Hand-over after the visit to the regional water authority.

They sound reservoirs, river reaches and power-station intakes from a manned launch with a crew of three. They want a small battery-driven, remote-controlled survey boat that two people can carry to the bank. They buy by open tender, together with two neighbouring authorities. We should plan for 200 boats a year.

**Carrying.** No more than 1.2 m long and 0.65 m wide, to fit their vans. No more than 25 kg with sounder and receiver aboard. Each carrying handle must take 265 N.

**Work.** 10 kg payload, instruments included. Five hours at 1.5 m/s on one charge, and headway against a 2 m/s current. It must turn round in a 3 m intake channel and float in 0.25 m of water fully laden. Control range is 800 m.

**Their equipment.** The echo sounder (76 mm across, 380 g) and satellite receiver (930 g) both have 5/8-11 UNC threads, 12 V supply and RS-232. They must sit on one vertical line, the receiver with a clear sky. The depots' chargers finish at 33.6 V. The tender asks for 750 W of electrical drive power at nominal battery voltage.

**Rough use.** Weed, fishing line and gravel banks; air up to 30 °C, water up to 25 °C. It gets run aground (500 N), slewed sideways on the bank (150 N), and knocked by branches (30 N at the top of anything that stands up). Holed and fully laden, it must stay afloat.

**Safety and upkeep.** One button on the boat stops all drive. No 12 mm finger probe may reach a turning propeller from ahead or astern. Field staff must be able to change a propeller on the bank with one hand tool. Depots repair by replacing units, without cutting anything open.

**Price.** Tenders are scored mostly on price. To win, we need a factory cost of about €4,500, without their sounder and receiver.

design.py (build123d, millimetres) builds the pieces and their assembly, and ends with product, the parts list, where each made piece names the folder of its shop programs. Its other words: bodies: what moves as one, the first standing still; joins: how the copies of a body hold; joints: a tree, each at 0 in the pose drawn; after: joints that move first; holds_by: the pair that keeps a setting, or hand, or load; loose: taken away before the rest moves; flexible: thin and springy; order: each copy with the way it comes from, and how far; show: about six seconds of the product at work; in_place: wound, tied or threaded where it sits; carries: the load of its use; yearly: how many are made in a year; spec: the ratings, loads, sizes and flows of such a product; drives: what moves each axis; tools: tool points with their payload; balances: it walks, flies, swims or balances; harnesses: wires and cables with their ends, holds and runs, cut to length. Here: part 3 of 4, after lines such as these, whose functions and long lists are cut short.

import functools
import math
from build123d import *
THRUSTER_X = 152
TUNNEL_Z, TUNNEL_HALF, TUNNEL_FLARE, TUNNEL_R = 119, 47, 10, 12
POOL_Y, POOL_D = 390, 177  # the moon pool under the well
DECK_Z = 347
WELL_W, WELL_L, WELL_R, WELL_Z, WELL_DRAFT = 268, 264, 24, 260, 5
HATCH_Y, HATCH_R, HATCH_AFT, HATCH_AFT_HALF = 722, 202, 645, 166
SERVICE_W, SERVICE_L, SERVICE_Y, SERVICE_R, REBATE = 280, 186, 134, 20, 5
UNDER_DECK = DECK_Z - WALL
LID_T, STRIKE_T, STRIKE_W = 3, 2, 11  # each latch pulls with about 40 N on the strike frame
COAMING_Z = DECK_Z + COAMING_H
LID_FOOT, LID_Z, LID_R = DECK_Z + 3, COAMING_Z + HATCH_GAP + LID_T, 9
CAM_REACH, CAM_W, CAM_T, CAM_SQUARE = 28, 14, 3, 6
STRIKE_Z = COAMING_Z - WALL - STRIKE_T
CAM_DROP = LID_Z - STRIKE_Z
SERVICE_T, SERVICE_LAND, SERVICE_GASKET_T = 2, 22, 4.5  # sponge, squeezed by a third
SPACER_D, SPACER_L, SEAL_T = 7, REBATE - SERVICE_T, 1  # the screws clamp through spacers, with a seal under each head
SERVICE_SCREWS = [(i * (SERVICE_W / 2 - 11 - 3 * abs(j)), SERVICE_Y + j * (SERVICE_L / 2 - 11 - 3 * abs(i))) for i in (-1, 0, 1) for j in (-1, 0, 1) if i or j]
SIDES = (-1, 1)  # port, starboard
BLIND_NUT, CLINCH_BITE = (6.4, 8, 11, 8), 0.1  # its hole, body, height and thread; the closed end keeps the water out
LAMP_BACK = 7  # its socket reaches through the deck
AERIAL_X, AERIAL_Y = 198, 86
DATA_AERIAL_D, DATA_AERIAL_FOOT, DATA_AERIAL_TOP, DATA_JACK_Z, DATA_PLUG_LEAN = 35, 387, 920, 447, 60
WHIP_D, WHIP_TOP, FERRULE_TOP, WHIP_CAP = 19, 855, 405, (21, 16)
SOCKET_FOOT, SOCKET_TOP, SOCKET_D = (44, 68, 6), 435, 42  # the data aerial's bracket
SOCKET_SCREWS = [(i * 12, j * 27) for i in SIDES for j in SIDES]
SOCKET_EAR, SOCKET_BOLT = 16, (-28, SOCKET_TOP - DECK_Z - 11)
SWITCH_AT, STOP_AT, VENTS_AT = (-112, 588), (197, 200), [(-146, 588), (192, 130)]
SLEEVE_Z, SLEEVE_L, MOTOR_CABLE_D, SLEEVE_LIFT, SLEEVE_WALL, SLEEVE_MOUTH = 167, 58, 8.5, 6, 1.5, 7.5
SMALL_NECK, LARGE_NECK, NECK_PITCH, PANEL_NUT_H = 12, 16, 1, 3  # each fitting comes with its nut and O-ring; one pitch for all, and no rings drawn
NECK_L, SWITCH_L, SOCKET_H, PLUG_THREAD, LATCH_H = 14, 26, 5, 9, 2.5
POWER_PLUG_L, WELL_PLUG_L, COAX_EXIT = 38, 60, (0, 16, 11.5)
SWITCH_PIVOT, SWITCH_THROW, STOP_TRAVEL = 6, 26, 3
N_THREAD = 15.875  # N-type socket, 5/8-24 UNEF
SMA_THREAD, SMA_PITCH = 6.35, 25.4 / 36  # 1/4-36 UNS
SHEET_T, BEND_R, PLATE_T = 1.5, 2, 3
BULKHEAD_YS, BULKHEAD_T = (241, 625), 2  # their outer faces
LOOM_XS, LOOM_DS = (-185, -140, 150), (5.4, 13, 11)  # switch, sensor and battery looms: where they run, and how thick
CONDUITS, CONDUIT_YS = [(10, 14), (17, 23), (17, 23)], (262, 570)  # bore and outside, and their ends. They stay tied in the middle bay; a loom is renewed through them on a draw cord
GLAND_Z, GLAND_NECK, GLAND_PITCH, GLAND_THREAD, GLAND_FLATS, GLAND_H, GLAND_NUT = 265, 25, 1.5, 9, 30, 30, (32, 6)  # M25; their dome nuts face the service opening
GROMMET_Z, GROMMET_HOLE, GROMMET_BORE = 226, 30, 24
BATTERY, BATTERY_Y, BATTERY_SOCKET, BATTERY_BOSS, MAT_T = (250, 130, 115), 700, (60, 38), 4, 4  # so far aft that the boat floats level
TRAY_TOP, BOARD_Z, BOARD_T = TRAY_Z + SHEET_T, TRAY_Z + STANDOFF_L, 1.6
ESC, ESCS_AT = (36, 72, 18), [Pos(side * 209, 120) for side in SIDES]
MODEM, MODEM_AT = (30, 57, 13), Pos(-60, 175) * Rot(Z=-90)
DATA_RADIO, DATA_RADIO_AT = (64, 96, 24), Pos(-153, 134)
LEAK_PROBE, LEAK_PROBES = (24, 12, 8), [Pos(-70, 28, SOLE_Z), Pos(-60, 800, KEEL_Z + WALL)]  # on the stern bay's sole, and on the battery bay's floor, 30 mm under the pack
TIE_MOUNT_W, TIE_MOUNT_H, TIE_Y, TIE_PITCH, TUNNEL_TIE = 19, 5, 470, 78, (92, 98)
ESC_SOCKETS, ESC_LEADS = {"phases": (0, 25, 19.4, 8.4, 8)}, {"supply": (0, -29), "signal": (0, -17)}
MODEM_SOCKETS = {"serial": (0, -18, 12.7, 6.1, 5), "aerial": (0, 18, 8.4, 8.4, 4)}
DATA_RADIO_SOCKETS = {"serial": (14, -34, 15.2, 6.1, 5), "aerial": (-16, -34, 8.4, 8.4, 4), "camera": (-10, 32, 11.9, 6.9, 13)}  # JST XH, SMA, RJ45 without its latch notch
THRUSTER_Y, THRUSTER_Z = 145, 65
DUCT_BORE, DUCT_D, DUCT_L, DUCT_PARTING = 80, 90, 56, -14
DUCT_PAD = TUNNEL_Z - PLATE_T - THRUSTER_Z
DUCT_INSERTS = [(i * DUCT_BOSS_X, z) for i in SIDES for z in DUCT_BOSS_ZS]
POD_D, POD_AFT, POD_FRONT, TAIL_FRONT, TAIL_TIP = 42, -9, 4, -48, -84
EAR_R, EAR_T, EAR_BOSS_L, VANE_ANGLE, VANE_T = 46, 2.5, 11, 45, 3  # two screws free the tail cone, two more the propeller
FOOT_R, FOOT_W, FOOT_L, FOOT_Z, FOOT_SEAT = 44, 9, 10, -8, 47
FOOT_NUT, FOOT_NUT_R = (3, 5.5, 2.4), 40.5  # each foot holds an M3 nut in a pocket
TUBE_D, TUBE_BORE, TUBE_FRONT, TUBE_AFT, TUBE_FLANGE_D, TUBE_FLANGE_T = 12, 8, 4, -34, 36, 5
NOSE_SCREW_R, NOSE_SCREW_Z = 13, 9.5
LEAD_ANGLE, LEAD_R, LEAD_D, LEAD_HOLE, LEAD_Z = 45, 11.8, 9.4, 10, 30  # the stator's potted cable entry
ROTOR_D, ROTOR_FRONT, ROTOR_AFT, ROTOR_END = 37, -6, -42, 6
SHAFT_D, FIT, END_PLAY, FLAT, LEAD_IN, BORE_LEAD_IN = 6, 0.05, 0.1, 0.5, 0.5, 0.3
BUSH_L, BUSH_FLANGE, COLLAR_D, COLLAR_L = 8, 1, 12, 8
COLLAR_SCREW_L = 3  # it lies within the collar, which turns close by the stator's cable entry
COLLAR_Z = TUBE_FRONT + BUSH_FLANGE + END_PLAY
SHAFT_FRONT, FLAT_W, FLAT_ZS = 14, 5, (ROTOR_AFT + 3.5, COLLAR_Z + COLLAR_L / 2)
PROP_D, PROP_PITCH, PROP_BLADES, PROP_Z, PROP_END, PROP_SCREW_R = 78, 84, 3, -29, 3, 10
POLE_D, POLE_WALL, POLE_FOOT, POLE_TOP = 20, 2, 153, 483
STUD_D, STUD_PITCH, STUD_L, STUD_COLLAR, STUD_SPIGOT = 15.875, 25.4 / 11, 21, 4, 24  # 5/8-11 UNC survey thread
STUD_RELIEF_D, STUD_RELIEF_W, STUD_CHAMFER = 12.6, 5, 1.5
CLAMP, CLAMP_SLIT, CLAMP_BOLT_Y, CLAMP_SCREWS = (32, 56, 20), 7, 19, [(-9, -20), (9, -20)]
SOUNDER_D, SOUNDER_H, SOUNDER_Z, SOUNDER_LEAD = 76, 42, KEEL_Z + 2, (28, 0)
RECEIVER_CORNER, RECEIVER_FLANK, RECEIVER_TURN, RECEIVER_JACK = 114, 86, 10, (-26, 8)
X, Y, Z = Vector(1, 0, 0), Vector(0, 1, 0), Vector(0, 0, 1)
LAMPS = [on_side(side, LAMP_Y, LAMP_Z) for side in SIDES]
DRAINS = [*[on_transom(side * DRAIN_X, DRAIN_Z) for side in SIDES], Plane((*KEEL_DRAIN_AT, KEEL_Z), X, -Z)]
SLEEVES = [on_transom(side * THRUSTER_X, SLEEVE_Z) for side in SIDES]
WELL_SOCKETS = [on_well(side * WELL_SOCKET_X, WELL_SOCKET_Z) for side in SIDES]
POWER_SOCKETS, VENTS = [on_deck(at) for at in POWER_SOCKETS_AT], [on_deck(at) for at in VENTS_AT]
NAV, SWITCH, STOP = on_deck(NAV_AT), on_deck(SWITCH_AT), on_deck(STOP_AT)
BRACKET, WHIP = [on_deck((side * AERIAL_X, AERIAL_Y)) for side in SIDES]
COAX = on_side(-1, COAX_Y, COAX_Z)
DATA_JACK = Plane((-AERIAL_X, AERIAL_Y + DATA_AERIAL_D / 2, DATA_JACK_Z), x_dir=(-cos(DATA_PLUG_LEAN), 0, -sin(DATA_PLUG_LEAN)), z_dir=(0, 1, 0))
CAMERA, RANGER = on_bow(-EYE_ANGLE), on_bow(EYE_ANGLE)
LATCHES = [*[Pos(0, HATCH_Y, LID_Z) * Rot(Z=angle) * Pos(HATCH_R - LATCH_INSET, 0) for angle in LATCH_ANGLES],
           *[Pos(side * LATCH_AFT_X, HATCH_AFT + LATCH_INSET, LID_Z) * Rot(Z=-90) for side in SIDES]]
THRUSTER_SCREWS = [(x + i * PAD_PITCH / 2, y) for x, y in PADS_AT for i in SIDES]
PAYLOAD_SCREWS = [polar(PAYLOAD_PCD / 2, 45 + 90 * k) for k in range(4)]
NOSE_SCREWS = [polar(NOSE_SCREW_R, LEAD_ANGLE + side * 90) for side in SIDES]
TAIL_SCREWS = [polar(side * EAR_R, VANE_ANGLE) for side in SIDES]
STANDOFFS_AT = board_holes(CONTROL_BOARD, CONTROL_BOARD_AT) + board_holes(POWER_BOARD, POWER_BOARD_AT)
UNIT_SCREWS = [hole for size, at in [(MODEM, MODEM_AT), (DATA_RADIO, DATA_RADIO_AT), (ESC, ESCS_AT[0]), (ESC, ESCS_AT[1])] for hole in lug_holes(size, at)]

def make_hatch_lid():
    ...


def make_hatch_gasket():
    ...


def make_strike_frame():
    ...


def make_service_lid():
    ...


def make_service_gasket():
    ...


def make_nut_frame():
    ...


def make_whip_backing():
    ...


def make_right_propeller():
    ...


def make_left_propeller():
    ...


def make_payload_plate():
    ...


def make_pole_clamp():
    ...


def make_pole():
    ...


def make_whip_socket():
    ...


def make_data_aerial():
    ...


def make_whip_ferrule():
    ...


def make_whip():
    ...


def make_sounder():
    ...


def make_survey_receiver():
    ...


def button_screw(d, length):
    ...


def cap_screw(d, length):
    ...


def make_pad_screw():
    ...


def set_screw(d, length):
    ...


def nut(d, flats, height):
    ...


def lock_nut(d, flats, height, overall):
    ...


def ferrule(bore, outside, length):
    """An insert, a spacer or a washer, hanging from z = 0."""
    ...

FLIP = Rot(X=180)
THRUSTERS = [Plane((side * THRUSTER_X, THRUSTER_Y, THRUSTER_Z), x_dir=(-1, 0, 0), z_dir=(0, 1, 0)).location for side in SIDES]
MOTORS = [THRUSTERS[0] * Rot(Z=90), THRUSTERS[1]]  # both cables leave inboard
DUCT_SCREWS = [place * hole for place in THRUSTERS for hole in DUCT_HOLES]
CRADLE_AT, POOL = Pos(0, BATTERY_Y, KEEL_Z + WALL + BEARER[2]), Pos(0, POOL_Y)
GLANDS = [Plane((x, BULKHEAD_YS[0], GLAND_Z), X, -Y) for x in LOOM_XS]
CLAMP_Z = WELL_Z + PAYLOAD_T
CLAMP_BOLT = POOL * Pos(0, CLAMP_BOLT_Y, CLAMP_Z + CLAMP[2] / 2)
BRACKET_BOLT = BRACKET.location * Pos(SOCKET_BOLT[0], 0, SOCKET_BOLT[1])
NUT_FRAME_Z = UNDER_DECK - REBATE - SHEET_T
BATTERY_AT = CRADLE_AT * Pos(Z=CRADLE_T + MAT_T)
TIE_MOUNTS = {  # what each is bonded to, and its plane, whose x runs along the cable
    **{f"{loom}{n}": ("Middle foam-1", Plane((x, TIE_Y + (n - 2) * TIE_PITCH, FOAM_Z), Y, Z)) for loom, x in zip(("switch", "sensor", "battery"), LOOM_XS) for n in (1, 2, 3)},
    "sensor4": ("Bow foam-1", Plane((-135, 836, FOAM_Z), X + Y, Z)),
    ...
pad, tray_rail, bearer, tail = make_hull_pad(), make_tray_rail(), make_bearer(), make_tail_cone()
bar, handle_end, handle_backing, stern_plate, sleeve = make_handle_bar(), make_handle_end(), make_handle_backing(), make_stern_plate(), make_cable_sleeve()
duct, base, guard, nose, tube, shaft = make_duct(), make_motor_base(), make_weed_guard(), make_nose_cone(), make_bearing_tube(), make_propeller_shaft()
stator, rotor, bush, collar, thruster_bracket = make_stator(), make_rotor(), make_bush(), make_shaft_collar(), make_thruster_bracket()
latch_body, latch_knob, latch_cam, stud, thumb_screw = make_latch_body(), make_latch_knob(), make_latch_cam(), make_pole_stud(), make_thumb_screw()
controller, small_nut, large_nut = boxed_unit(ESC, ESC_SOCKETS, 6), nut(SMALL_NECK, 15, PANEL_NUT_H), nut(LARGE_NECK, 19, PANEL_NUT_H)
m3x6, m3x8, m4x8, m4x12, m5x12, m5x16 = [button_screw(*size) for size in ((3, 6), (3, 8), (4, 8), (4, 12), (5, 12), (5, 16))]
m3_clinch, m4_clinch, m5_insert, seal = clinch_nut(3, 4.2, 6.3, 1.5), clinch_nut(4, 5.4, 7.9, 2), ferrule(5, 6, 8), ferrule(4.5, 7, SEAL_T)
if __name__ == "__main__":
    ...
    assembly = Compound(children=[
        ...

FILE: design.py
        *[BRACKET.location * Pos(*at, SOCKET_FOOT[2] + SEAL_T) * seal for at in SOCKET_SCREWS],  # Bracket seal
        *[BRACKET.location * Pos(*at, SOCKET_FOOT[2] + SEAL_T) * button_screw(4, 16) for at in SOCKET_SCREWS],  # Bracket screw
        BRACKET_BOLT * Rot(X=90) * Pos(Z=SOCKET_EAR / 2) * cap_screw(4, 22),  # Bracket bolt-1
        BRACKET_BOLT * Rot(X=-90) * Pos(Z=SOCKET_EAR / 2) * lock_nut(4, 7, 3.2, 5),  # Bracket nut-1
        Pos(-AERIAL_X, AERIAL_Y, DATA_AERIAL_FOOT) * make_data_aerial(),  # Data aerial-1
        WHIP.location * make_whip_socket(),  # Whip socket-1
        Pos(Z=UNDER_DECK - PLATE_T) * make_whip_backing(),  # Whip backing-1
        WHIP.location * Pos(Z=SOCKET_H) * make_whip_ferrule(),  # Whip ferrule-1
        Pos(AERIAL_X, AERIAL_Y, FERRULE_TOP) * make_whip(),  # Whip aerial-1

        Pos(Z=NUT_FRAME_Z) * make_nut_frame(),  # Nut frame-1
        *[Pos(*at, NUT_FRAME_Z) * FLIP * m4_clinch for at in SERVICE_SCREWS],  # Frame nut
        Pos(Z=DECK_Z - REBATE) * make_service_gasket(),  # Service gasket-1
        Pos(Z=DECK_Z - SERVICE_T) * make_service_lid(),  # Service lid-1
        *[Pos(*at, DECK_Z - SERVICE_T) * ferrule(4.3, SPACER_D, SPACER_L) for at in SERVICE_SCREWS],  # Lid spacer
        *[Pos(*at, DECK_Z + SEAL_T) * seal for at in SERVICE_SCREWS],  # Lid seal
        *[Pos(*at, DECK_Z + SEAL_T) * m4x12 for at in SERVICE_SCREWS],  # Lid screw
        Pos(Z=COAMING_Z) * make_hatch_gasket(),  # Hatch gasket-1
        Pos(Z=STRIKE_Z) * make_strike_frame(),  # Strike frame-1
        Location() * make_hatch_lid(),  # Hatch lid-1
        *[place * latch_body for place in LATCHES],  # Latch body
        *[place * Pos(Z=LATCH_H) * latch_knob for place in LATCHES],  # Latch knob
        *[place * Pos(Z=-LID_T) * FLIP * large_nut for place in LATCHES],  # Latch nut
        *[place * Pos(Z=-CAM_DROP - CAM_T) * latch_cam for place in LATCHES],  # Latch cam
        *[place * Pos(Z=-CAM_DROP - CAM_T) * FLIP * m4x8 for place in LATCHES],  # Cam screw

        *[place * duct for place in THRUSTERS],  # Duct
        *[place * Pos(x, DUCT_PAD, z) * Rot(X=-90) * ferrule(3, 4, 5) for place in THRUSTERS for x, z in DUCT_INSERTS],  # Duct insert
        *[place * button_screw(3, 10) for place in DUCT_SCREWS],  # Duct screw
        *[place * Pos(Z=FOOT_NUT_R - FOOT_SEAT) * FLIP * nut(*FOOT_NUT) for place in DUCT_SCREWS],  # Foot nut
        *[place * base for place in MOTORS],  # Motor base
        *[place * tube for place in MOTORS],  # Bearing tube
        *[place * end * bush for place in MOTORS for end in (Pos(Z=TUBE_FRONT), Pos(Z=TUBE_AFT) * FLIP)],  # Bush
        *[place * stator for place in MOTORS],  # Stator
        *[place * rotor for place in MOTORS],  # Rotor
        *[place * shaft for place in MOTORS],  # Propeller shaft
        *[place * Pos(SHAFT_D / 2 - FLAT + 10, 0, FLAT_ZS[0]) * Rot(Y=90) * set_screw(3, 10) for place in MOTORS],  # Rotor set screw
        *[place * Pos(Z=COLLAR_Z) * collar for place in MOTORS],  # Shaft collar
        *[place * Pos(SHAFT_D / 2 - FLAT + COLLAR_SCREW_L, 0, FLAT_ZS[1]) * Rot(Y=90) * set_screw(4, COLLAR_SCREW_L) for place in MOTORS],  # Collar set screw
        MOTORS[0] * make_left_propeller(),  # Left propeller-1
        MOTORS[1] * make_right_propeller(),  # Right propeller-1
        *[place * Pos(0, side * PROP_SCREW_R, ROTOR_AFT - PROP_END) * FLIP * m3x8 for place in MOTORS for side in SIDES],  # Propeller screw
        *[place * tail for place in THRUSTERS],  # Tail cone
        *[place * Pos(*at, -DUCT_L) * FLIP * ferrule(3, 4, 5) for place in THRUSTERS for at in TAIL_SCREWS],  # Tail insert
        *[place * Pos(*at, -DUCT_L - EAR_T) * FLIP * m3x8 for place in THRUSTERS for at in TAIL_SCREWS],  # Tail screw
        *[place * Pos(Z=POD_FRONT) * guard for place in MOTORS],  # Weed guard
        *[place * nose for place in MOTORS],  # Nose cone
        *[place * Pos(*at, NOSE_SCREW_Z) * cap_screw(3, 14) for place in MOTORS for at in NOSE_SCREWS],  # Nose screw
        *[Pos(side * THRUSTER_X, 0, TUNNEL_Z - PLATE_T) * thruster_bracket for side in SIDES],  # Thruster bracket
        *[Pos(side * THRUSTER_X + x, THRUSTER_Y + z, TUNNEL_Z) * make_pad_screw() for side in SIDES for x, z in DUCT_INSERTS],  # Pad screw
        *[Pos(*at, TUNNEL_Z - PLATE_T) * FLIP * m5x16 for at in THRUSTER_SCREWS],  # Thruster screw
        *[place.location * sleeve for place in SLEEVES],  # Cable sleeve

        POOL * Pos(Z=WELL_Z) * make_payload_plate(),  # Payload plate-1
        *[POOL * Pos(*at, CLAMP_Z) * thumb_screw for at in PAYLOAD_SCREWS],  # Thumb screw
        POOL * Pos(Z=CLAMP_Z) * make_pole_clamp(),  # Pole clamp-1
        *[POOL * Pos(*at, CLAMP_Z + CLAMP[2]) * cap_screw(5, 30) for at in CLAMP_SCREWS],  # Clamp screw
        CLAMP_BOLT * Rot(Y=90) * Pos(Z=CLAMP[0] / 2) * cap_screw(5, 40),  # Clamp bolt-1
        CLAMP_BOLT * Rot(Y=-90) * Pos(Z=CLAMP[0] / 2) * lock_nut(5, 8, 4.7, 6.2),  # Clamp nut-1
        POOL * Pos(Z=POLE_FOOT) * make_pole(),  # Pole-1
        *[POOL * end * stud for end in (Pos(Z=POLE_FOOT) * FLIP, Pos(Z=POLE_TOP))],  # Pole stud
        POOL * Pos(Z=SOUNDER_Z) * make_sounder(),  # Echo sounder-1
        POOL * Pos(Z=POLE_TOP + STUD_COLLAR) * make_survey_receiver(),  # Survey receiver-1
    ])


# ---- Wiring
# Battery, 24 to 33.6 V, behind the pack's 40 A protection: 28 A at full throttle, 31.4 A with both controllers at their limit.
# Each drive (13.5 A, at most 15) has its own 20 A fuse, shunt, DC relay and pre-charge thermistor; the control board switches the pre-charge.
# Both converters lie behind a 3 A blade fuse, the main switch and a soft start.
# 12 V 3 A, with a resettable fuse in each branch: data radio with camera, each lamp, sounder with survey receiver.
# 5 V 1.5 A: control board, control radio, navigation head, obstacle sensor. 3.3 V: processor, motion sensor and both leak probes.
# 24 V 0.12 A, from a series regulator behind the stop button: both relays' coils.
# Drives: each controller takes its pulse from the control board and reports its speed; its phases, held to 15 A, run by the deck socket to the stator.
# Stop: the button opens both relays' coils and the pre-charge, and so cuts both drives; the control board reads it.
# Sensors: one port each on the control board, by the sensor loom. The camera goes to the data radio.
# Each screen is crimped in with its GND core at the board, and is not listed
# The braid stops short of each gland, whose seal closes on the single leads

SENSOR_CABLE, PROBE_CABLE, FEEDER = {"kind": "4x0.14 screened cable", "d": 4.4}, {"kind": "2x0.25 PUR cable", "d": 4.2}, {"kind": "RG316 coax", "d": 2.5}
PHASES = {"U": "black", "V": "red", "W": "yellow"}
LINK_SIGNALS = {"ARM": "white", "CHARGE": "violet", "PORT_AMPS": "green", "STBD_AMPS": "brown", "PORT_VOLTS": "green", "STBD_VOLTS": "brown", "VOLTS": "blue", "RUN": "grey"}
LINK = [("DATA_12V", "AWG22 yellow", 0.9), ("GND", "AWG22 black", 1.2), ("+5V", "AWG22 red", 1.1), ("GND", "AWG22 black", 1.2), ("PAYLOAD_12V", "AWG22 orange", 0.6),
        *[(net, f"AWG24 {colour}", 0.01) for net, colour in LINK_SIGNALS.items()]]
SENSORS = {"sounder": ("Well socket-2", WELL_SOCKETS[1], "PAYLOAD_12V GND SOUNDER_TX SOUNDER_RX"),
           "survey": ("Well socket-1", WELL_SOCKETS[0], "PAYLOAD_12V GND SURVEY_TX SURVEY_RX"),
           "ranger": ("Obstacle sensor-1", RANGER, "SENSOR_5V GND TRIG ECHO"),
           "nav": ("Navigation head-1", NAV, "SENSOR_5V GND NAV_TX NAV_RX")}
SENSOR_CORES = [("1", "brown", 0.3), ("3", "blue", 0.3), ("2", "white", 0.01), ("4", "black", 0.01)]  # pins as on M8 and M12 A sockets
SWITCH_GROMMET, SENSOR_GROMMET, BATTERY_GROMMET = [(x, BULKHEAD_YS[1], GROMMET_Z) for x in LOOM_XS]
GLAND_COPIES = ["Switch gland-1", "Sensor gland-1", "Supply gland-1"]
SWITCH_GLAND, SENSOR_GLAND, SUPPLY_GLAND = [{"by": name, "at": place.offset((GLAND_H - GLAND_THREAD) / 2).origin, "along": Y} for name, place in zip(GLAND_COPIES, GLANDS)]
SWITCH_MOUTH, SENSOR_MOUTH, SUPPLY_MOUTH = [{"at": (x, CONDUIT_YS[0], GLAND_Z), "along": Y} for x in LOOM_XS]  # each conduit opens onto its gland
SWITCH_CONDUIT, SENSOR_CONDUIT, SUPPLY_CONDUIT = CONDUITS
TO_MOUTH = CONDUIT_YS[0] - SWITCH_GLAND["at"].Y
TUNNEL_WAY = [(121, 167, 95), (112, 138, 101)], [(124, 50, 93), (145, 17, 103), (152, 10, 130)]  # to starboard, before and after its tie
IN_HULL, UNDER_THE_DECK, ON_THE_TRAYS = "Leak probe-2", "Hatch gasket-1", "Tray screw-8"  # the steps after which each is wired


def end(copy, by, place, **more):
    frame = Plane(place)
    return {"on": copy, "by": by, "at": frame.origin, "out": frame.z_dir, "row": frame.x_dir, **more}


def header(board, n, **more):
    return {"board": f"{board} board-1", "ref": f"J{n}", **more}


def under(place, length=NECK_L):
    return place.location * Pos(Z=-length) * FLIP


def atop(size, at, socket):
    return at * Pos(*socket[:2], TRAY_TOP + size[2])


def control_radio(socket, by):
    return end("Control radio-1", by, atop(MODEM, MODEM_AT, MODEM_SOCKETS[socket]))


def data_radio(socket, by, **more):
    return end("Data radio-1", by, atop(DATA_RADIO, DATA_RADIO_AT, DATA_RADIO_SOCKETS[socket]), **more)


def well_plug(n, ring):
    return end(f"Well socket-{n}", "M12 4", WELL_SOCKETS[n - 1].location * Pos(Z=SOCKET_H + WELL_PLUG_L), drawn=f"Well plug-{n}", keyed=f"{ring} ring")


def coax_plug(n, jack, place):
    return end(jack, "SMA", place.location * Pos(COAX_EXIT) * Rot(X=-90), drawn=f"Coax plug-{n}")


def ties(bundle, *names):
    """Holds on the tie mounts of these names, for a bundle so thick."""
    return {name: {"tie": f"Tie mount-{n}", "at": place.offset(TIE_MOUNT_H + bundle / 2 + 0.2).origin, "along": place.x_dir}
            for n, (name, (_, place)) in enumerate(TIE_MOUNTS.items(), 1) if name in names}


def braided(*via):
    return {"via": list(via), "cover": "braid"}


def in_conduit(size, *via):
    return {"via": list(via), "cover": f"conduit {size[0]}"}


def sensor_cable(name, header_pin=None):
    """Pin to pin between two round plugs; from a board's header, its cores stand in a row from that pin on."""
    cores = zip(SENSORS[name][2].split(), SENSOR_CORES)
    return {**SENSOR_CABLE, "cores": [[net, str(header_pin + k) if header_pin else core[0], *core] for k, (net, core) in enumerate(cores)]}


def serial_wires(supply, port, amps):
    return [(supply, "AWG22 red", amps), ("GND", "AWG22 black", amps), (f"{port}_TX", "AWG24 white", 0.01), (f"{port}_RX", "AWG24 green", 0.01)]


def lead(name, after, a, b, way, holds=(), wires=(), cable=None, **cover):
    """A harness with two ends. wires: (net, size and colour, amps) from pin 1 on, pin to pin."""
    return {"name": name, "after": after, "ends": {"a": a, "b": b}, "holds": dict(holds), "runs": [{"via": ["a", *way, "b"], **cover}],
            "wires": [[net, f"a.{n}", f"b.{n}", size, amps] for n, (net, size, amps) in enumerate(wires, 1)],
            "cables": [{**cable, "from": "a", "to": "b"}] if cable else []}


def drive_leads(n, name, net, supply, signal, phases, over_the_stern):
    """The four leads of one drive, each with its way."""
    side, at, socket, sleeve = SIDES[n - 1], ESCS_AT[n - 1], POWER_SOCKETS[n - 1], SLEEVES[n - 1]
    controller, keyed = f"Motor controller-{n}", "red sleeve to port, green to starboard"
    fore, aft = ([(side * x, y, z) for x, y, z in points] for points in TUNNEL_WAY)
    stator_exit = MOTORS[n - 1] * Rot(Z=LEAD_ANGLE) * Pos(LEAD_R + LEAD_D / 2, 0, LEAD_Z) * Rot(Y=90)
    return [
        lead(f"{name} drive supply", ON_THE_TRAYS, header("Power", n + 1, keyed=keyed), end(controller, "lead", atop(ESC, at, ESC_LEADS["supply"])),
             supply, ties(9, *supply), [("GND", "AWG12 silicone black", 13.5), (f"{net}_V", "AWG12 silicone red", 13.5)]),
        lead(f"{name} drive signal", ON_THE_TRAYS, header("Control", n + 1, keyed=keyed), end(controller, "lead", atop(ESC, at, ESC_LEADS["signal"])),
             signal, ties(3, *signal), [(f"{net}_PWM", "AWG24 white", 0.01), (f"{net}_RPM", "AWG24 yellow", 0.01), ("GND", "AWG24 black", 0.01)], cover="twisted"),
        lead(f"{name} phases", UNDER_THE_DECK, end(controller, "MR60", atop(ESC, at, ESC_SOCKETS["phases"]), after=ON_THE_TRAYS),
             end(f"Thruster socket-{n}", "solder", under(socket), pitch=4), phases,
             wires=[(f"{net}_PHASE_{phase}", f"AWG14 silicone {colour}", 13.5) for phase, colour in PHASES.items()]),
        lead(f"{name} thruster cable", f"Thruster plug-{n}", end(f"Stator-{n}", "lead", stator_exit),
             end(f"Thruster socket-{n}", "M12 power", socket.location * Pos(Z=SOCKET_H + POWER_PLUG_L), drawn=f"Thruster plug-{n}", fitted_in_place=True),
             [106, *fore, f"tunnel{n}", 160, *aft, "sleeve", *over_the_stern],
             {"sleeve": {"by": f"Cable sleeve-{n}", "at": sleeve.offset(SLEEVE_LIFT).origin, "along": sleeve.y_dir}, **ties(MOTOR_CABLE_D, f"tunnel{n}")},
             cable={"kind": "3x2.5 PUR cable", "d": MOTOR_CABLE_D,
                    "cores": [[f"{net}_PHASE_{phase}", str(k), str(k), colour, 13.5] for k, (phase, colour) in enumerate(PHASES.items(), 1)]})]


THREADED = {"after": ON_THE_TRAYS, "fitted_in_place": True}  # a plug that goes on once its lead is through the gland

SENSOR_LOOM = {
    "name": "Sensor loom", "after": IN_HULL,
    "ends": {"board": header("Control", 6, **THREADED), "radio": data_radio("camera", "RJ45", **THREADED), "camera": end("Camera-1", "JST GH 6", under(CAMERA)),
             "probe": end("Leak probe-2", "lead", LEAK_PROBES[1] * Pos(Z=LEAK_PROBE[2])),
             "nav": end("Navigation head-1", "JST GH 4", under(NAV)),
             **{name: end(copy, "JST PH 4", under(place), keyed="labelled; the well's two are wired alike and do not reach the bow")
                for name, (copy, place, _) in SENSORS.items() if name != "nav"}},
    "holds": {"gland": SENSOR_GLAND, "mouth": SENSOR_MOUTH, **ties(SENSOR_CONDUIT[1], "sensor1", "sensor2"), **ties(9.8, "sensor3", "sensor4", "sensor5"), **ties(PROBE_CABLE["d"], "bilge"),
              "mid": {"at": (LOOM_XS[1], 500, 223), "along": Y}, "fore": {"at": (-148, 770, 220), "along": Y}, "bow": {"at": (0, 905, 232), "along": Y + Z / 2}},
    "runs": [braided("board", 215, (-92, 135, 285), (-118, 125, 295), (-138, 150, 280), (-140, 185, 267), "gland"), ["gland", TO_MOUTH, "mouth"],
             in_conduit(SENSOR_CONDUIT, "mouth", 138, "sensor1", TIE_PITCH, "sensor2", 30, "mid"),
             braided("mid", 49, "sensor3", 226, SENSOR_GROMMET, (-148, 700, 222), "fore", 72, "sensor4", 83, "sensor5", 89, "bow"),
             ["fore", 85, (-148, 803, 205), "bilge", 145, (-135, 811, 128), (-100, 805, 122), (-70, 800, 120), "probe"],
             ["radio", 190, (-163, 150, 305), (-152, 135, 290), (-145, 160, 272), "gland"], ["mid", 220, (-110, 570, 250), (-75, 590, 295), "survey"],
             ["mid", 320, (-105, 555, 229), (-20, 595, 243), (45, 595, 290), "sounder"], ["mid", 235, (-105, 540, 231), (-25, 562, 260), "nav"],
             ["bow", 110, "camera"], ["bow", 110, "ranger"]],
    "cables": [*[{**sensor_cable(name, 4 * k + 1), "from": "board", "to": name} for k, name in enumerate(SENSORS)],
               {**PROBE_CABLE, "from": "board", "to": "probe", "cores": [["BILGE", "17", "1", "brown", 0.01], ["GND", "18", "2", "blue", 0.01]]},
               {"kind": "Cat6 slim cable", "d": 4, "from": "radio", "to": "camera", "amps": 0.2}]}

SWITCH_LOOM = {
    "name": "Switch and lamps", "after": IN_HULL,
    "ends": {"board": header("Power", 4, **THREADED), "switch": end("Main switch-1", "spade 2.8", under(SWITCH, SWITCH_L), pitch=6),
             "port": end("Port lamp-1", "JST PH 2", under(LAMPS[0], LAMP_BACK)), "starboard": end("Starboard lamp-1", "JST PH 2", under(LAMPS[1], LAMP_BACK))},
    "holds": {"gland": SWITCH_GLAND, "mouth": SWITCH_MOUTH, **ties(LOOM_DS[0], "cross1", "cross2"), **ties(SWITCH_CONDUIT[1], "switch1", "switch2", "switch3"),
              **ties(3.4, "lamp0", "lamp1", "lamp2", "lamp3"), "mid": {"at": (LOOM_XS[0], CONDUIT_YS[1], 219), "along": Y}, "fore": {"at": (LOOM_XS[0], 633, 293), "along": Z}},
    "runs": [braided("board", 105, (25, 205, 268), "cross1", 100, "cross2", 200, (-160, 225, 310), (-192, 195, 305), (-192, 178, 282), (-186, 195, 267), "gland"), ["gland", TO_MOUTH, "mouth"],
             in_conduit(SWITCH_CONDUIT, "mouth", 140, "switch1", TIE_PITCH, "switch2", TIE_PITCH, "switch3", 22, "mid"),
             ["mid", 142, (-165, 598, 242), (-120, 592, 285), "switch"], ["mid", 125, SWITCH_GROMMET, (-185, 645, 243), "lamp0", 19, "fore"],
             ["fore", 125, (-195, 690, 310), "port"], ["fore", 63, "lamp1", 146, "lamp2", 146, "lamp3", 155, (195, 690, 313), "starboard"]],
    "wires": [["VAUX", "board.1", "switch.1", "AWG22 red", 1.4], ["VSW", "board.2", "switch.2", "AWG22 orange", 1.4],
              ["PORT_LAMP", "board.3", "port.1", "AWG24 yellow", 0.06], ["GND", "board.4", "port.2", "AWG24 black", 0.06],
              ["STBD_LAMP", "board.5", "starboard.1", "AWG24 yellow", 0.06], ["GND", "board.6", "starboard.2", "AWG24 black", 0.06]]}

BATTERY_LOOM = {  # its stern tail reaches out of the service opening, where the plug is soldered on
    "name": "Battery", "after": IN_HULL,
    "ends": {"board": header("Power", 1, **THREADED), "pack": end("Battery-1", "XT90", BATTERY_AT * Pos(*BATTERY_SOCKET, BATTERY[2] + BATTERY_BOSS), after="Strap-2")},
    "holds": {"gland": SUPPLY_GLAND, "mouth": SUPPLY_MOUTH, **ties(SUPPLY_CONDUIT[1], "battery1", "battery2", "battery3"), "mid": {"at": (LOOM_XS[2], CONDUIT_YS[1], 223), "along": Y}},
    "runs": [["board", 230, (190, 160, 255), (195, 150, 290), (170, 138, 302), (151, 155, 282), (150, 190, 266), "gland", TO_MOUTH, "mouth"],
             in_conduit(SUPPLY_CONDUIT, "mouth", 138, "battery1", TIE_PITCH, "battery2", TIE_PITCH, "battery3", 22, "mid"),
             ["mid", 315, BATTERY_GROMMET, (155, 680, 242), (135, 722, 295), (82, 738, 302), "pack"]],
    "wires": [["GND", "board.1", "pack.1", "6 mm2 silicone black", 31.4], ["VBAT", "board.2", "pack.2", "6 mm2 silicone red", 31.4]]}

HARNESSES = [
    BATTERY_LOOM,
    *drive_leads(1, "Port", "PORT", supply=[155, (85, 75, 280), (55, 52, 235), "supply1", 136, "supply2", 150, (-180, 52, 235), (-203, 72, 268)],
                 signal=[200, (-115, 72, 268), (-175, 80, 295), (-203, 103, 280)], phases=[125],
                 over_the_stern=[390, (-121, -7, 255), (-95, -7, 337), (-103, 30, 403), (-142, 90, 427)]),
    *drive_leads(2, "Starboard", "STBD", supply=[130, (165, 92, 285)],
                 signal=[210, (-5, 65, 262), (80, 38, 235), "signal", 160, (205, 55, 232), (224, 85, 262)], phases=[160, (175, 110, 300)],
                 over_the_stern=[345, (163, -7, 255), (174, -12, 348), (180, -8, 400), (183, 22, 422)]),
    lead("Board link", ON_THE_TRAYS, header("Power", 6), header("Control", 1), [50], wires=LINK),
    lead("Control radio", ON_THE_TRAYS, header("Control", 4), control_radio("serial", "JST XH 4"), [70], wires=serial_wires("+5V", "RADIO", 0.8), cover="twisted"),
    lead("Data radio", ON_THE_TRAYS, header("Control", 5), data_radio("serial", "JST XH 5"), [75],
         wires=[*serial_wires("DATA_12V", "DATA", 0.9), ("GND", "AWG24 black", 0.3)], cover="twisted"),
    lead("Leak probe", ON_THE_TRAYS, header("Control", 8, keyed="blue sleeve, and too short for the stop's socket"), end("Leak probe-1", "lead", LEAK_PROBES[0] * Pos(Z=LEAK_PROBE[2])), [130],
         wires=[("LEAK", "AWG24 blue", 0.01), ("GND", "AWG24 black", 0.01)], cover="twisted"),
    lead("Stop", UNDER_THE_DECK, header("Power", 5, after=ON_THE_TRAYS, keyed="red sleeve"), end("Stop switch-1", "spade 2.8", under(STOP, SWITCH_L), pitch=6), [150],
         wires=[("VSW", "AWG22 orange", 0.3), ("VRUN", "AWG22 violet", 0.3)], cover="twisted"),
    lead("Whip feeder", ON_THE_TRAYS, control_radio("aerial", "SMA"), end("Whip socket-1", "SMA", under(WHIP)), [150, (-25, 205, 295), "feeder", 245, (140, 190, 315), (185, 115, 300)],
         ties(FEEDER["d"], "feeder"), cable=FEEDER),
    lead("Data feeder", ON_THE_TRAYS, data_radio("aerial", "SMA"), end("Coax socket-1", "SMA", under(COAX)), [105], cable=FEEDER),
    lead("Data aerial", "Coax plug-2", coax_plug(1, "Coax socket-1", COAX), coax_plug(2, "Data aerial-1", DATA_JACK),
         [172, (-243, 127, 385), (-257, 121, 440), (-238, 117, 465)], cable={"kind": "low-loss coax", "d": 4}),
    lead("Sounder", "Well plug-2", end("Echo sounder-1", "lead", POOL * Pos(*SOUNDER_LEAD, SOUNDER_Z + SOUNDER_H)), well_plug(2, "blue"),
         [70, "pole", 372, (50, 386, 260), (66, 335, 303), (72, 320, 340), (68, 355, 363), (60, 405, 337)],
         {"pole": {"tie": "Pole-1", "at": (POLE_D / 2 + 2.4, POOL_Y, 193), "along": Z}}, cable=sensor_cable("sounder")),
    lead("Survey receiver", "Well plug-2", end("Survey receiver-1", "M8 4", POOL * Pos(*RECEIVER_JACK, POLE_TOP + STUD_COLLAR) * FLIP), well_plug(1, "white"),
         [71, "pole", 300, (-25, 360, 330), (-65, 325, 320), (-95, 360, 340), (-68, 410, 330)],
         {"pole": {"tie": "Pole-1", "at": (-POLE_D / 2 - 2.4, POOL_Y, 390), "along": Z}}, cable=sensor_cable("survey")),
    SENSOR_LOOM, SWITCH_LOOM]

# ---- Product

YELLOW, WHITE, BLACK = "#e8cf22 plastic", "#f4f4f0 plastic", "black plastic"
STEEL, ALLOY, BLACK_ALLOY = "stainless steel", "aluminium", "black anodised"
SHEET_ALLOY, BAR_ALLOY, A4 = "aluminium 5052-H32", "aluminium 6061-T6", "stainless steel 316"
MOTOR = "flooded brushless outrunner motor kit 3020, 160 KV, 30 V 400 W, potted stator with lead"
NAV_HEAD = "GNSS and compass head, through-deck, 5 V 0.5 W, IP67"
TOGGLE = "sealed toggle switch M12, on-off, 3 A 48 V DC, IP67"
STOP_SWITCH = "latching stop button 16 mm, normally closed, 1 A 48 V DC, IP67"
LATCH = "quarter-turn compression latch M16 with wing knob and detents, sealed"  # its cam swings in 4 mm low and then draws up; only the turn is given
POUR_FOAM = "two-part polyurethane pouring resin that sets as rigid closed-cell buoyancy foam, 32 kg/m3"
ADHESIVE = "gap-filling, non-sag two-part methacrylate resin adhesive, open time 60 minutes"
HULL_BEADS, DECK_BEADS = ["Aft bead-1", "Fore bead-1"], ["Aft deck bead-1", "Fore deck bead-1"]
WHIP_AERIAL = "glass-fibre aerial 900 MHz, 5 dBi, N plug"


def made(folder, material, finish, *threads):
    return {"folder": folder, "material": material, "finish": finish, **({"threads": list(threads)} if threads else {})}


def bought(name, material, finish, grams, *threads):
    return {"bought": name, "material": material, "finish": finish, "grams": grams, **({"threads": list(threads)} if threads else {})}


def thread(male, d, pitch, start, end, at=(0, 0)):
    return {"male": male, "d": d, "pitch": pitch, "from": [*at, start], "to": [*at, end]}


def cross_thread(d, pitch, z, radius):
    return {"male": False, "d": d, "pitch": pitch, "from": [radius, 0, z], "to": [SHAFT_D / 2 - FLAT, 0, z]}


def neck(d, length=NECK_L):
    return thread(True, d, NECK_PITCH, 0, -length)


def copies(name, count, batch=1):
    """The names of so many copies; batch 2 gives the next so many."""
    return [f"{name}-{count * (batch - 1) + k + 1}" for k in range(count)]


def put(names, way=None, travel=30):
    return {"put": [names] if isinstance(names, str) else names, **({"from": list(way), "travel": travel} if way else {})}


def poured(*names):
    return {"put": list(names), "in_place": "poured"}


def group(name, *steps):
    return {"group": name, "steps": list(steps)}


PROPELLERS = {"port propeller": "Left propeller-1", "starboard propeller": "Right propeller-1"}
M12_MOUTH = thread(False, 12, 1, SOCKET_H, SOCKET_H - PLUG_THREAD)
SMALL_UNITS = [["Main switch-1", "Switch lever-1"], "Vent-1", "Vent-2", "Coax socket-1", "Port lamp-1", "Starboard lamp-1"]
LARGE_UNITS = [["Navigation head-1", "Navigation dome-1"], ["Stop switch-1", "Stop knob-1"], "Whip socket-1", *copies("Thruster socket", 2), *copies("Well socket", 2), "Camera-1", "Obstacle sensor-1"]
LATCH_COUNT = len(LATCHES)
LATCH_JOINTS = [f"latch {n + 1}" for n in range(LATCH_COUNT)]
FOAMS = ["Stern foam-1", "Middle foam-1", "Bow foam-1"]


def thruster_steps(n, propeller):
    across = Plane(MOTORS[n - 1]).x_dir
    return [
        group(f"rotor {n}", put(f"Rotor-{n}"), put(f"Propeller shaft-{n}", Y, 60), put(f"Rotor set screw-{n}", across)),
        group(f"duct {n}", put(f"Duct-{n}"), put(copies("Duct insert", 4, n), Z), put(copies("Tail insert", 2, n), -Y)),
        group(f"thruster {n}", put(f"Bearing tube-{n}"), put(f"Stator-{n}", -Y, 80), put(f"Bush-{2 * n - 1}", Y, 50), put(f"Bush-{2 * n}", -Y), put(f"Motor base-{n}", Y, 60),
              put(copies("Foot nut", 4, n), Y), put(f"@rotor {n}", -Y, 70), put(f"Shaft collar-{n}", Y, 40), put(f"Collar set screw-{n}", across, 50), put(f"Weed guard-{n}", Y, 50), put(f"Nose cone-{n}", Y, 50),
              put(copies("Nose screw", 2, n), Y, 70), put(f"@duct {n}", -Y, 70),
              *[put(name, Plane(place).z_dir) for name, place in zip(copies("Duct screw", 4, n), DUCT_SCREWS[4 * n - 4:])],
              put(f"Thruster bracket-{n}", Z), put(copies("Pad screw", 4, n), Z)),
        {"put": [f"@thruster {n}"], "path": [Z * -30, X * 10 * SIDES[n - 1], Z * -90]}, put(copies("Thruster screw", 4, n), -Z, 120),
        put(propeller, -Y, 60), put(copies("Propeller screw", 2, n), -Y), put(f"Tail cone-{n}", -Y), put(copies("Tail screw", 2, n), -Y)]


def tray_steps(n, tray, units, lugs):
    """Radios and motor controllers are bedded on thermal paste."""
    return group(f"tray {n}", put(tray), put(copies("Standoff", 6, n) + copies("Tray nut", 8)[lugs], -Z), put(units, Z), put(copies("Board screw", 6, n) + copies("Unit screw", 8)[lugs], Z))


def lamp_steps(n, side, out):
    return [put(f"@lens backing {n}", -out), put(f"Lens gasket-{n}", out), put(copies("Lens spacer", 4, n), out), put(f"{side} lens-1", out),
            put(copies("Lens seal", 4, n), out), put(copies("Lens screw", 4, n), out)]


def handle_steps(n):
    return [group(f"handle {n}", put(f"Handle bar-{n}"), put(f"Handle end-{2 * n - 1}", -Y), put(f"Handle end-{2 * n}", Y), put(copies("Handle post", 2, n), -Z)),
            group(f"handle backing {n}", put(f"Handle backing-{n}"), put(copies("Handle nut", 2, n), -Z))]


product = {
    "name": "Remote-controlled survey boat",
    "yearly": 200,

    "pieces": {
        "Hull": made("hull", "ASA", YELLOW),
        "Deck": made("deck", "ASA", YELLOW),
        "Hatch lid": made("hatch_lid", "ASA", WHITE),
        "Hatch gasket": made("hatch_gasket", "foam", "black rubber"),
        "Strike frame": made("strike_frame", SHEET_ALLOY, ALLOY),
        "Latch cam": made("latch_cam", A4, STEEL),
        "Service lid": made("service_lid", SHEET_ALLOY, "#f4f4f0 paint"),
        "Service gasket": made("service_gasket", "foam", "light grey rubber"),
        "Nut frame": made("nut_frame", SHEET_ALLOY, ALLOY),
        "Aft bulkhead": made("aft_bulkhead", "ABS", "light grey plastic"),
        "Fore bulkhead": made("fore_bulkhead", "ABS", "light grey plastic"),
        "Pool tube": made("pool_tube", "ABS", YELLOW),
        "Pool foot": made("pool_foot", "ABS", "light grey plastic"),
        "Pool flange": made("pool_flange", "ABS", "light grey plastic"),
        "Sole": made("sole", "ABS", "light grey plastic"),
        "Keel doubler": made("keel_doubler", "ABS", "light grey plastic"),
        "Keel shoe": made("keel_shoe", "ASA", BLACK),
        "Hull pad": made("hull_pad", BAR_ALLOY, ALLOY),
        "Heat post": made("heat_post", BAR_ALLOY, BLACK_ALLOY),
        "Skeg": made("skeg", SHEET_ALLOY, BLACK_ALLOY),
        "Bearer": made("bearer", "ABS", "light grey plastic"),
        "Battery tray": made("battery_tray", SHEET_ALLOY, ALLOY),
        "Tray mat": made("tray_mat", "rubber EPDM", "black rubber"),
        "Electronics tray": made("electronics_tray", SHEET_ALLOY, ALLOY),
        "Power tray": made("power_tray", SHEET_ALLOY, ALLOY),
        "Tray rail": made("tray_rail", "ABS", "light grey plastic"),
        "Power board": made("power_board", "FR4", "green"),
        "Control board": made("control_board", "FR4", "green"),
        "Handle bar": made("handle_bar", BAR_ALLOY, "#3a3d48 paint"),
        "Handle end": made("handle_end", BAR_ALLOY, BLACK_ALLOY),
        "Handle post": made("handle_post", BAR_ALLOY, BLACK_ALLOY),
        "Handle backing": made("handle_backing", SHEET_ALLOY, ALLOY),
        "Port lens": made("port_lens", "acrylic", "#26364e plastic"),
        "Starboard lens": made("starboard_lens", "acrylic", "#26364e plastic"),
        "Lens gasket": made("lens_gasket", "foam", "black rubber"),
        "Lens backing": made("lens_backing", SHEET_ALLOY, ALLOY),
        "Black stern plate": made("stern_plate", "PET", BLACK),
        "Purple stern plate": made("stern_plate", "PET", "#5e3391 plastic"),
        "Aerial bracket": made("aerial_bracket", "PA12", BLACK),
        "Bracket backing": made("bracket_backing", BAR_ALLOY, ALLOY),
        "Whip backing": made("whip_backing", BAR_ALLOY, ALLOY),
        "Cable sleeve": made("cable_sleeve", "PA12", BLACK),
        "Duct": made("duct", "PBT-GF30", BLACK),
        "Motor base": made("motor_base", "PBT-GF30", BLACK),
        "Nose cone": made("nose_cone", "PBT-GF30", BLACK),
        "Tail cone": made("tail_cone", "PBT-GF30", BLACK),
        "Left propeller": made("left_propeller", "PBT-GF30", "dark grey plastic"),
        "Right propeller": made("right_propeller", "PBT-GF30", "dark grey plastic"),
        "Weed guard": made("weed_guard", A4, STEEL),
        "Bearing tube": made("bearing_tube", BAR_ALLOY, ALLOY),
        "Propeller shaft": made("propeller_shaft", A4, STEEL),
        "Thruster bracket": made("thruster_bracket", BAR_ALLOY, BLACK_ALLOY),
        "Payload plate": made("payload_plate", "acetal (POM)", "#d8d6cc plastic"),
        "Pole clamp": made("pole_clamp", "acetal (POM)", BLACK),
        "Pole": made("pole", BAR_ALLOY, BLACK_ALLOY),
        "Pole stud": made("pole_stud", A4, STEEL, thread(True, STUD_D, STUD_PITCH, STUD_COLLAR + STUD_RELIEF_W, STUD_COLLAR + STUD_L)),

        # A strip with a butt joint at the stern, drawn as a closed ring
        "Rub rail": bought("EPDM D-section fender strip 20 x 6, 2.9 m off the roll", "rubber EPDM", "black rubber", 360),
        **{name: bought(POUR_FOAM, "rigid polyurethane", "#e6d9a8 plastic", grams) for name, grams in (("Stern foam", 331), ("Middle foam", 570), ("Bow foam", 175))},
        **{name: bought(f"{ADHESIVE}, {ml} ml from the cartridge", "resin", "#e8e4d4 plastic", ml)
           for name, ml in (("Aft bead", 23), ("Fore bead", 23), ("Aft deck bead", 18), ("Fore deck bead", 18))},
        "Thermal pad": bought("soft silicone thermal gap pad, 6 W/mK, 30 round x 3, tacky on one side", "silicone", "light grey rubber", 6.8),
        "Stator": bought(MOTOR, "electrical steel M270-35A", "#3c5a3c plastic", 110),
        "Rotor": bought(MOTOR, "stainless steel 430", STEEL, 80, cross_thread(3, 0.5, FLAT_ZS[0], ROTOR_D / 2),
                        *[thread(False, 3, 0.5, ROTOR_AFT, ROTOR_AFT + ROTOR_END, (0, side * PROP_SCREW_R)) for side in SIDES]),
        "Bush": bought("flanged plain bush 6 x 8 x 8, acetal with PTFE and no fibres, for running in water, bore E10 once pressed in", "acetal (POM)", "dark grey plastic", 0.4),
        "Shaft collar": bought("shaft collar DIN 705 A 6, stainless", A4, STEEL, 5, cross_thread(4, 0.7, COLLAR_L / 2, COLLAR_D / 2)),
        "Battery": bought("lithium polymer battery pack 8S, 33.6 V 40 Ah, in a sealed ABS case, with 40 A protection board and thermistor, XT90", "ABS", "#22405e plastic", 6500),
        "Strap": {**bought("hook-and-loop webbing strap 25 x 600", "fabric", "black fabric", 16), "flexible": True},
        "Motor controller": bought("reversible sensorless brushless speed controller, 8S 40 A, phase current limit set to 15 A, potted, with leads", BAR_ALLOY, "black paint", 95),
        "Control radio": bought("serial radio modem 900 MHz, 5 V 4 W", BAR_ALLOY, ALLOY, 35),
        "Data radio": bought("IP data radio 2.4 GHz with serial server and PoE port, 12 V 8 W", BAR_ALLOY, ALLOY, 170),
        "Data aerial": bought("omnidirectional aerial 2.4 GHz, 10 dBi, 35 x 530, SMA jack", "PVC", "#b4bccb plastic", 260, {
            "male": True, "d": SMA_THREAD, "pitch": SMA_PITCH,
            "from": [0, DATA_AERIAL_D / 2 + 3, DATA_JACK_Z - DATA_AERIAL_FOOT], "to": [0, DATA_AERIAL_D / 2 + 8, DATA_JACK_Z - DATA_AERIAL_FOOT]}),
        "Whip ferrule": bought(WHIP_AERIAL, "brass C360", "nickel plated", 60, thread(False, N_THREAD, 25.4 / 24, 0, 11)),
        "Whip aerial": bought(WHIP_AERIAL, "PA6-GF30", "#161c26 plastic", 110),
        "Whip socket": bought("N-type to SMA bulkhead adapter, 50 ohm, sealed", "brass C360", "nickel plated", 35, neck(LARGE_NECK), thread(True, N_THREAD, 25.4 / 24, SOCKET_H, SOCKET_H + 10)),
        "Coax socket": bought("SMA bulkhead feed-through M12, 50 ohm, sealed", "brass C360", "blackened steel", 14, neck(SMALL_NECK), thread(True, SMA_THREAD, SMA_PITCH, 3, 8)),
        "Coax plug": bought("SMA angled plug with boot", "brass C360", BLACK, 7, thread(False, SMA_THREAD, SMA_PITCH, 3, 8)),
        "Navigation head": bought(NAV_HEAD, "PC", BLACK, 70, neck(LARGE_NECK)),
        "Navigation dome": bought(NAV_HEAD, "PC", WHITE, 25),
        "Main switch": bought(TOGGLE, "brass C360", "nickel plated", 18, neck(SMALL_NECK, SWITCH_L)),
        "Switch lever": bought(TOGGLE, "brass C360", BLACK, 4),
        "Stop switch": bought(STOP_SWITCH, "PA6", BLACK, 12, neck(LARGE_NECK, SWITCH_L)),
        "Stop knob": bought(STOP_SWITCH, "PA6", "#4a1c14 plastic", 4),
        "Latch body": bought(LATCH, "PA6-GF30", "#e4e4e0 plastic", 6, neck(LARGE_NECK, CAM_DROP - 0.1)),
        "Latch knob": bought(LATCH, "zinc", "#d0d0cc paint", 14, thread(False, 4, 0.7, 0.2 - CAM_DROP - LATCH_H - CAM_T, 8 - CAM_DROP - LATCH_H)),
        "Vent": bought("membrane vent M12, IP68", "PA6", "dark grey plastic", 3, neck(SMALL_NECK, 10)),
        "Drain plug": bought("hull drain with screw bung M12", "PA6", BLACK, 3, neck(SMALL_NECK, 10)),
        "Thruster socket": bought("M12 power panel socket, 63 V 16 A, IP68", "brass C360", "nickel plated", 22, neck(LARGE_NECK), M12_MOUTH),
        "Thruster plug": bought("M12 power cable plug, 63 V 16 A, IP68", "PA6", BLACK, 20, neck(12, PLUG_THREAD - 1)),
        "Well socket": bought("M12 A panel socket, 4 pins, 4 A, IP68", "brass C360", "nickel plated", 18, neck(LARGE_NECK), M12_MOUTH),
        "Well plug": bought("M12 A screened cable plug, 4 pins, 4 A, IP68", "zinc", "nickel plated", 35, neck(12, PLUG_THREAD - 1)),
        "Camera": bought("through-deck eyeball IP camera, PoE 12 V 2 W, IP68", "PC", BLACK, 40, neck(LARGE_NECK)),
        "Obstacle sensor": bought("through-deck ultrasonic range sensor, 5 V 0.2 W, IP67", "PC", BLACK, 25, neck(LARGE_NECK)),
        "Port lamp": bought("potted LED module with M12 neck, red, 12 V 0.7 W, JST PH", "PC", "red plastic", 6, neck(SMALL_NECK, LAMP_BACK)),
        "Starboard lamp": bought("potted LED module with M12 neck, green, 12 V 0.7 W, JST PH", "PC", "green plastic", 6, neck(SMALL_NECK, LAMP_BACK)),
        "Echo sounder": bought("single-beam echo sounder 200 kHz, 9 degrees, RS-232, 12 V 2 W, with lead", "PVC", BLACK, 380,
                               thread(False, STUD_D, STUD_PITCH, POLE_FOOT - STUD_COLLAR - SOUNDER_Z, POLE_FOOT - STUD_COLLAR - SOUNDER_Z - STUD_L - 4)),
        "Survey receiver": bought("RTK GNSS smart antenna, 5/8-11 mount, RS-232, 12 V 3 W", "PC", WHITE, 930, thread(False, STUD_D, STUD_PITCH, 0, STUD_L + 4)),
        "Grommet": {**bought("rubber grommet for a 30 mm hole, 30 x 24, 2 mm panel", "rubber", "black rubber", 4), "flexible": True},
        **{name: bought(f"cable gland M25 x 1.5, nylon, IP68, seal with holes {holes}", "PA6", "light grey plastic", 21, thread(True, GLAND_NECK, GLAND_PITCH, 0, -GLAND_THREAD))
           for name, holes in (("Switch gland", "6 x 2"), ("Sensor gland", "6 x 4.5"), ("Supply gland", "2 x 6"))},
        "Gland nut": bought("gland locknut M25 x 1.5, nylon", "PA6", "light grey plastic", 2.8, thread(False, GLAND_NECK, GLAND_PITCH, 0, GLAND_NUT[1])),
        "Leak probe": bought("potted water probe with two stainless electrodes, with lead", "PVC", BLACK, 4),
        "Handle spacer": bought("spacer 5.3 x 10 x 2.5, stainless", A4, STEEL, 1.1),
        "Handle nut": bought("self-clinching blind nut M5, closed end, stainless", A4, STEEL, 3, thread(False, 5, 0.8, -0.9, BLIND_NUT[3])),
        **dict.fromkeys(("Lid spacer", "Lens spacer"), bought("spacer 4.3 x 7 x 3, stainless", A4, STEEL, 0.6)),
        **dict.fromkeys(("Lid seal", "Bracket seal", "Lens seal"), bought("bonded sealing washer M4, 4.5 x 7 x 1, stainless with EPDM lip", A4, STEEL, 0.2)),
        "Tie mount": bought("bond-on cable tie mount 19 x 19", "PA6", BLACK, 1),
        "Thumb screw": bought("knurled thumb screw M6 x 20, with collar, head 24 x 15", A4, STEEL, 30, thread(True, 6, 1, 0, -20)),
        **{name: bought(f"panel nut M{d} x 1", "brass C360", "nickel plated", d / 6, thread(False, d, NECK_PITCH, 0, PANEL_NUT_H))
           for name, d in (("Drain nut", SMALL_NECK), ("Small panel nut", SMALL_NECK), ("Large panel nut", LARGE_NECK), ("Latch nut", LARGE_NECK))},
        **{name: {"bought": size} for name, size in {
            "Flange insert": "INSERT M6x8", "Bearer insert": "INSERT M5x8", "Rail insert": "INSERT M4x8", "Duct insert": "INSERT M3x5", "Tail insert": "INSERT M3x5"}.items()},
        # Screws in metal threads take a threadlocker that suits plastics; it is not listed as a join
        **{name: {"bought": size, "material": A4, "finish": STEEL} for name, size in {
            "Standoff": "STANDOFF M3x10", "Tray nut": "CLINCH M3", "Frame nut": "CLINCH M4", "Lens nut": "CLINCH M4", "Backing nut": "CLINCH M4", "Bracket nut": "ISO10511 M4", "Clamp nut": "ISO7040 M5",
            "Board screw": "ISO7380 M3x6", "Unit screw": "ISO7380 M3x8", "Propeller screw": "ISO7380 M3x8", "Cam screw": "ISO7380 M4x8", "Tray screw": "ISO7380 M4x8",
            "Lid screw": "ISO7380 M4x12", "Lens screw": "ISO7380 M4x20", "Bracket screw": "ISO7380 M4x16", "Skeg screw": "ISO7380 M5x16", "Bearer screw": "ISO7380 M5x12", "Handle screw": "ISO4762 M5x70",
            "Thruster screw": "ISO7380 M5x16", "Nose screw": "ISO4762 M3x14", "Bracket bolt": "ISO4762 M4x22", "Clamp screw": "ISO4762 M5x30", "Clamp bolt": "ISO4762 M5x40",
            "Pad screw": "ISO10642 M3x8", "Tail screw": "ISO7380 M3x8", "Duct screw": "ISO7380 M3x10", "Foot nut": "ISO4032 M3",
            "Rotor set screw": "ISO4026 M3x10", "Collar set screw": f"ISO4026 M4x{COLLAR_SCREW_L}"}.items()},
    },
    "bodies": {
        "hull": ["Hull-1"],
        **{name: [propeller, f"Rotor-{n}", f"Propeller shaft-{n}", f"Rotor set screw-{n}", f"Shaft collar-{n}", f"Collar set screw-{n}", *copies("Propeller screw", 2, n)]
           for n, (name, propeller) in enumerate(PROPELLERS.items(), 1)},
        "hatch": ["Hatch lid-1", *copies("Latch body", LATCH_COUNT), *copies("Latch nut", LATCH_COUNT)],
        **{name: [f"Latch knob-{n}", f"Latch cam-{n}", f"Cam screw-{n}"] for n, name in enumerate(LATCH_JOINTS, 1)},
        "main switch": ["Switch lever-1"],
        "stop": ["Stop knob-1"],
    },
    "joins": [
        # Adhesive fills the whole lap of deck and hull, the gaps round the sole and the heat posts, and the groove over the pool tube; it is not drawn there
        *[[name, "Hull-1", "glue"] for name in ["Deck-1", *HULL_BEADS, "Pool foot-1", "Keel doubler-1", "Keel shoe-1", "Leak probe-2", *FOAMS, *copies("Heat post", 2),
                                               *copies("Hull pad", 4), *copies("Bearer", 2), *copies("Cable sleeve", 2), *copies("Drain plug", 3)]],
        *[[name, "Keel doubler-1", "glue"] for name in copies("Hull pad", 4, 2)],
        *[[name, "Sole-1", "glue"] for name in ["Stern foam-1", "Leak probe-1", *copies("Tray rail", 4)]],
        *[[wall, name, "glue"] for beads in (HULL_BEADS, DECK_BEADS) for wall, name in zip(("Aft bulkhead-1", "Fore bulkhead-1"), beads)],
        *[[name, "Aft bulkhead-1", "glue"] for name in copies("Gland nut", 3)],  # potted round their flats, so that a gland is tightened or changed from the stern bay alone
        *[[f"Thermal pad-{n}", f"Heat post-{n}", "glue"] for n in (1, 2)],
        *[[name, "Deck-1", "glue"] for name in ["Rub rail-1", *DECK_BEADS, "Pool flange-1", "Nut frame-1", "Bracket backing-1", "Whip backing-1", "Hatch gasket-1",
                                               "Strike frame-1", *copies("Lens backing", 2), "Black stern plate-1", "Purple stern plate-1"]],
        ["Pool tube-1", "Pool foot-1", "glue"], ["Pool tube-1", "Pool flange-1", "glue"], ["Tray mat-1", "Battery tray-1", "glue"],
        *[[end, f"Handle bar-{n}", "glue"] for n in (1, 2) for end in copies("Handle end", 2, n)],
        *[[f"Tie mount-{n}", host, "glue"] for n, (host, _) in enumerate(TIE_MOUNTS.values(), 1)],
        # Bedded in sealant, which fills the screw holes and the 0.5 mm under a flat flange on the round bow; screws and nuts carry the load
        *[[name, "Deck-1", "glue"] for name in ["Aerial bracket-1", "Camera-1", "Obstacle sensor-1", *copies("Handle post", 4), *copies("Handle backing", 2)]],
        *[[name, "Pole-1", "glue"] for name in copies("Pole stud", 2)],
        *[[f"Stator-{n}", f"Bearing tube-{n}", "glue"] for n in (1, 2)],
        # Only the bushes are plain press fits. The knurled inserts are melted in, nuts and standoffs are clinched
        *[[name, f"{host}-{n}", "press"] for piece, count, host, hosts in [
            ("Bush", 2, "Bearing tube", 2), ("Duct insert", 4, "Duct", 2), ("Tail insert", 2, "Duct", 2), ("Bearer insert", 2, "Bearer", 2), ("Rail insert", 2, "Tray rail", 4),
            ("Flange insert", 4, "Pool flange", 1), ("Frame nut", 8, "Nut frame", 1), ("Backing nut", 4, "Bracket backing", 1), ("Handle nut", 2, "Handle backing", 2), ("Lens nut", 4, "Lens backing", 2)]
          for n in range(1, hosts + 1) for name in copies(piece, count, n)],
        *[[f"{piece}-{n}", "Power tray-1" if x > 0 else "Electronics tray-1", "press"]
          for piece, places in (("Standoff", STANDOFFS_AT), ("Tray nut", UNIT_SCREWS)) for n, (x, _) in enumerate(places, 1)],
        *[[name, held, "tie"] for name in copies("Strap", 2) for held in ("Battery-1", "Battery tray-1")],  # closed by hook and loop, with no overlap drawn
        ["Aerial bracket-1", "Data aerial-1", "clamp"], ["Pole clamp-1", "Pole-1", "clamp"],
    ],
    "joints": [
        *[{"name": name, "type": "hinge", "on": "hull", "moves": name, "at": place.position, "axis": Y} for name, place in zip(PROPELLERS, THRUSTERS)],
        # The lid has no guide: it is lifted right off by hand
        {"name": "hatch", "type": "slide", "on": "hull", "moves": "hatch", "at": [0, HATCH_Y, LID_Z], "axis": Z, "range": [0, 60], "loose": True, "after": dict.fromkeys(LATCH_JOINTS, 90)},
        *[{"name": name, "type": "hinge", "on": "hatch", "moves": name, "at": place.position, "axis": Z, "range": [0, 90], "holds_by": [f"Latch knob-{n}", f"Latch body-{n}"]}
          for n, (name, place) in enumerate(zip(LATCH_JOINTS, LATCHES), 1)],
        {"name": "main switch", "type": "hinge", "on": "hull", "moves": "main switch", "at": [*SWITCH_AT, DECK_Z + SWITCH_PIVOT], "axis": X, "range": [0, SWITCH_THROW], "holds_by": ["Switch lever-1", "Main switch-1"]},
        {"name": "stop", "type": "slide", "on": "hull", "moves": "stop", "at": STOP.origin, "axis": -Z, "range": [0, STOP_TRAVEL], "holds_by": ["Stop knob-1", "Stop switch-1"]},
    ],
    # 160 KV gives 0.06 N m an ampere: 0.6 N m at 10 A and 0.8 at 13.5 A. At 4200 rpm each propeller gives 50 to 60 N at rest.
    "drives": [{"joint": name, "by": [f"Stator-{n}", f"Rotor-{n}"], "rated": 0.6, "peak": 0.8, "speed": 4200 * 6} for n, name in enumerate(PROPELLERS, 1)],
    "tools": [{"on": "Payload plate-1", "at": [0, POOL_Y, WELL_Z], "payload_kg": 10}],  # sounder, receiver and pole count toward the 10 kg
    "balances": True,  # it floats; ashore it rests 7 degrees bow down, on both skegs and the keel shoe
    "harnesses": HARNESSES,
    "order": [
        put("Hull-1"), put("Keel doubler-1", Z, 220), put(copies("Hull pad", 8), Z, 220), put(copies("Heat post", 2), Z, 220),
        put(copies("Skeg", 2), -Z), put(copies("Skeg screw", 8), -Z, 90), put("Keel shoe-1", -Z),
        group("pool", put("Pool tube-1"), put("Pool foot-1", -Z)), put("@pool", Z, 220),
        group("aft bulkhead", put("Aft bulkhead-1"), poured("Aft bead-1")), put("@aft bulkhead", Z, 220),
        group("fore bulkhead", put("Fore bulkhead-1"), put(copies("Grommet", 3), Y), poured("Fore bead-1")), put("@fore bulkhead", Z, 220),
        *[step for n, place in enumerate(DRAINS, 1) for step in (put(f"Drain plug-{n}", place.z_dir), put(f"Drain nut-{n}", -place.z_dir))],
        poured(*FOAMS), {"put": ["Sole-1"], "path": [Z * 58, Y * -20, Z * 90]},  # the bow is poured with the hull stood on its stem
        put(GLAND_COPIES, -Y), put(copies("Gland nut", 3), Y), put(copies("Tray rail", 4), Z, 80), put(copies("Rail insert", 8), Z), put(copies("Thermal pad", 2), Z),
        put(copies("Bearer", 2), Z, 220), put(copies("Bearer insert", 4), Z), {"put": ["Battery tray-1"], "path": [Z * 20, Y * 20, Z * 200]},
        put(copies("Bearer screw", 4), Z), put("Tray mat-1", Z, 220),
        *[put(f"Tie mount-{n}", place.z_dir) for n, (_, place) in enumerate(TIE_MOUNTS.values(), 1)], put(copies("Leak probe", 2), Z, 220),
        *handle_steps(1), *handle_steps(2),
        group("nut frame", put("Nut frame-1"), put(copies("Frame nut", 8), -Z)),
        group("bracket backing", put("Bracket backing-1"), put(copies("Backing nut", 4), -Z)),
        *[group(f"lens backing {n}", put(f"Lens backing-{n}"), put(copies("Lens nut", 4, n), -place.z_dir)) for n, place in enumerate(LAMPS, 1)],
        group("pool flange", put("Pool flange-1"), put(copies("Flange insert", 4), Z)),  # bonded under the loose deck, clocked by its four screws
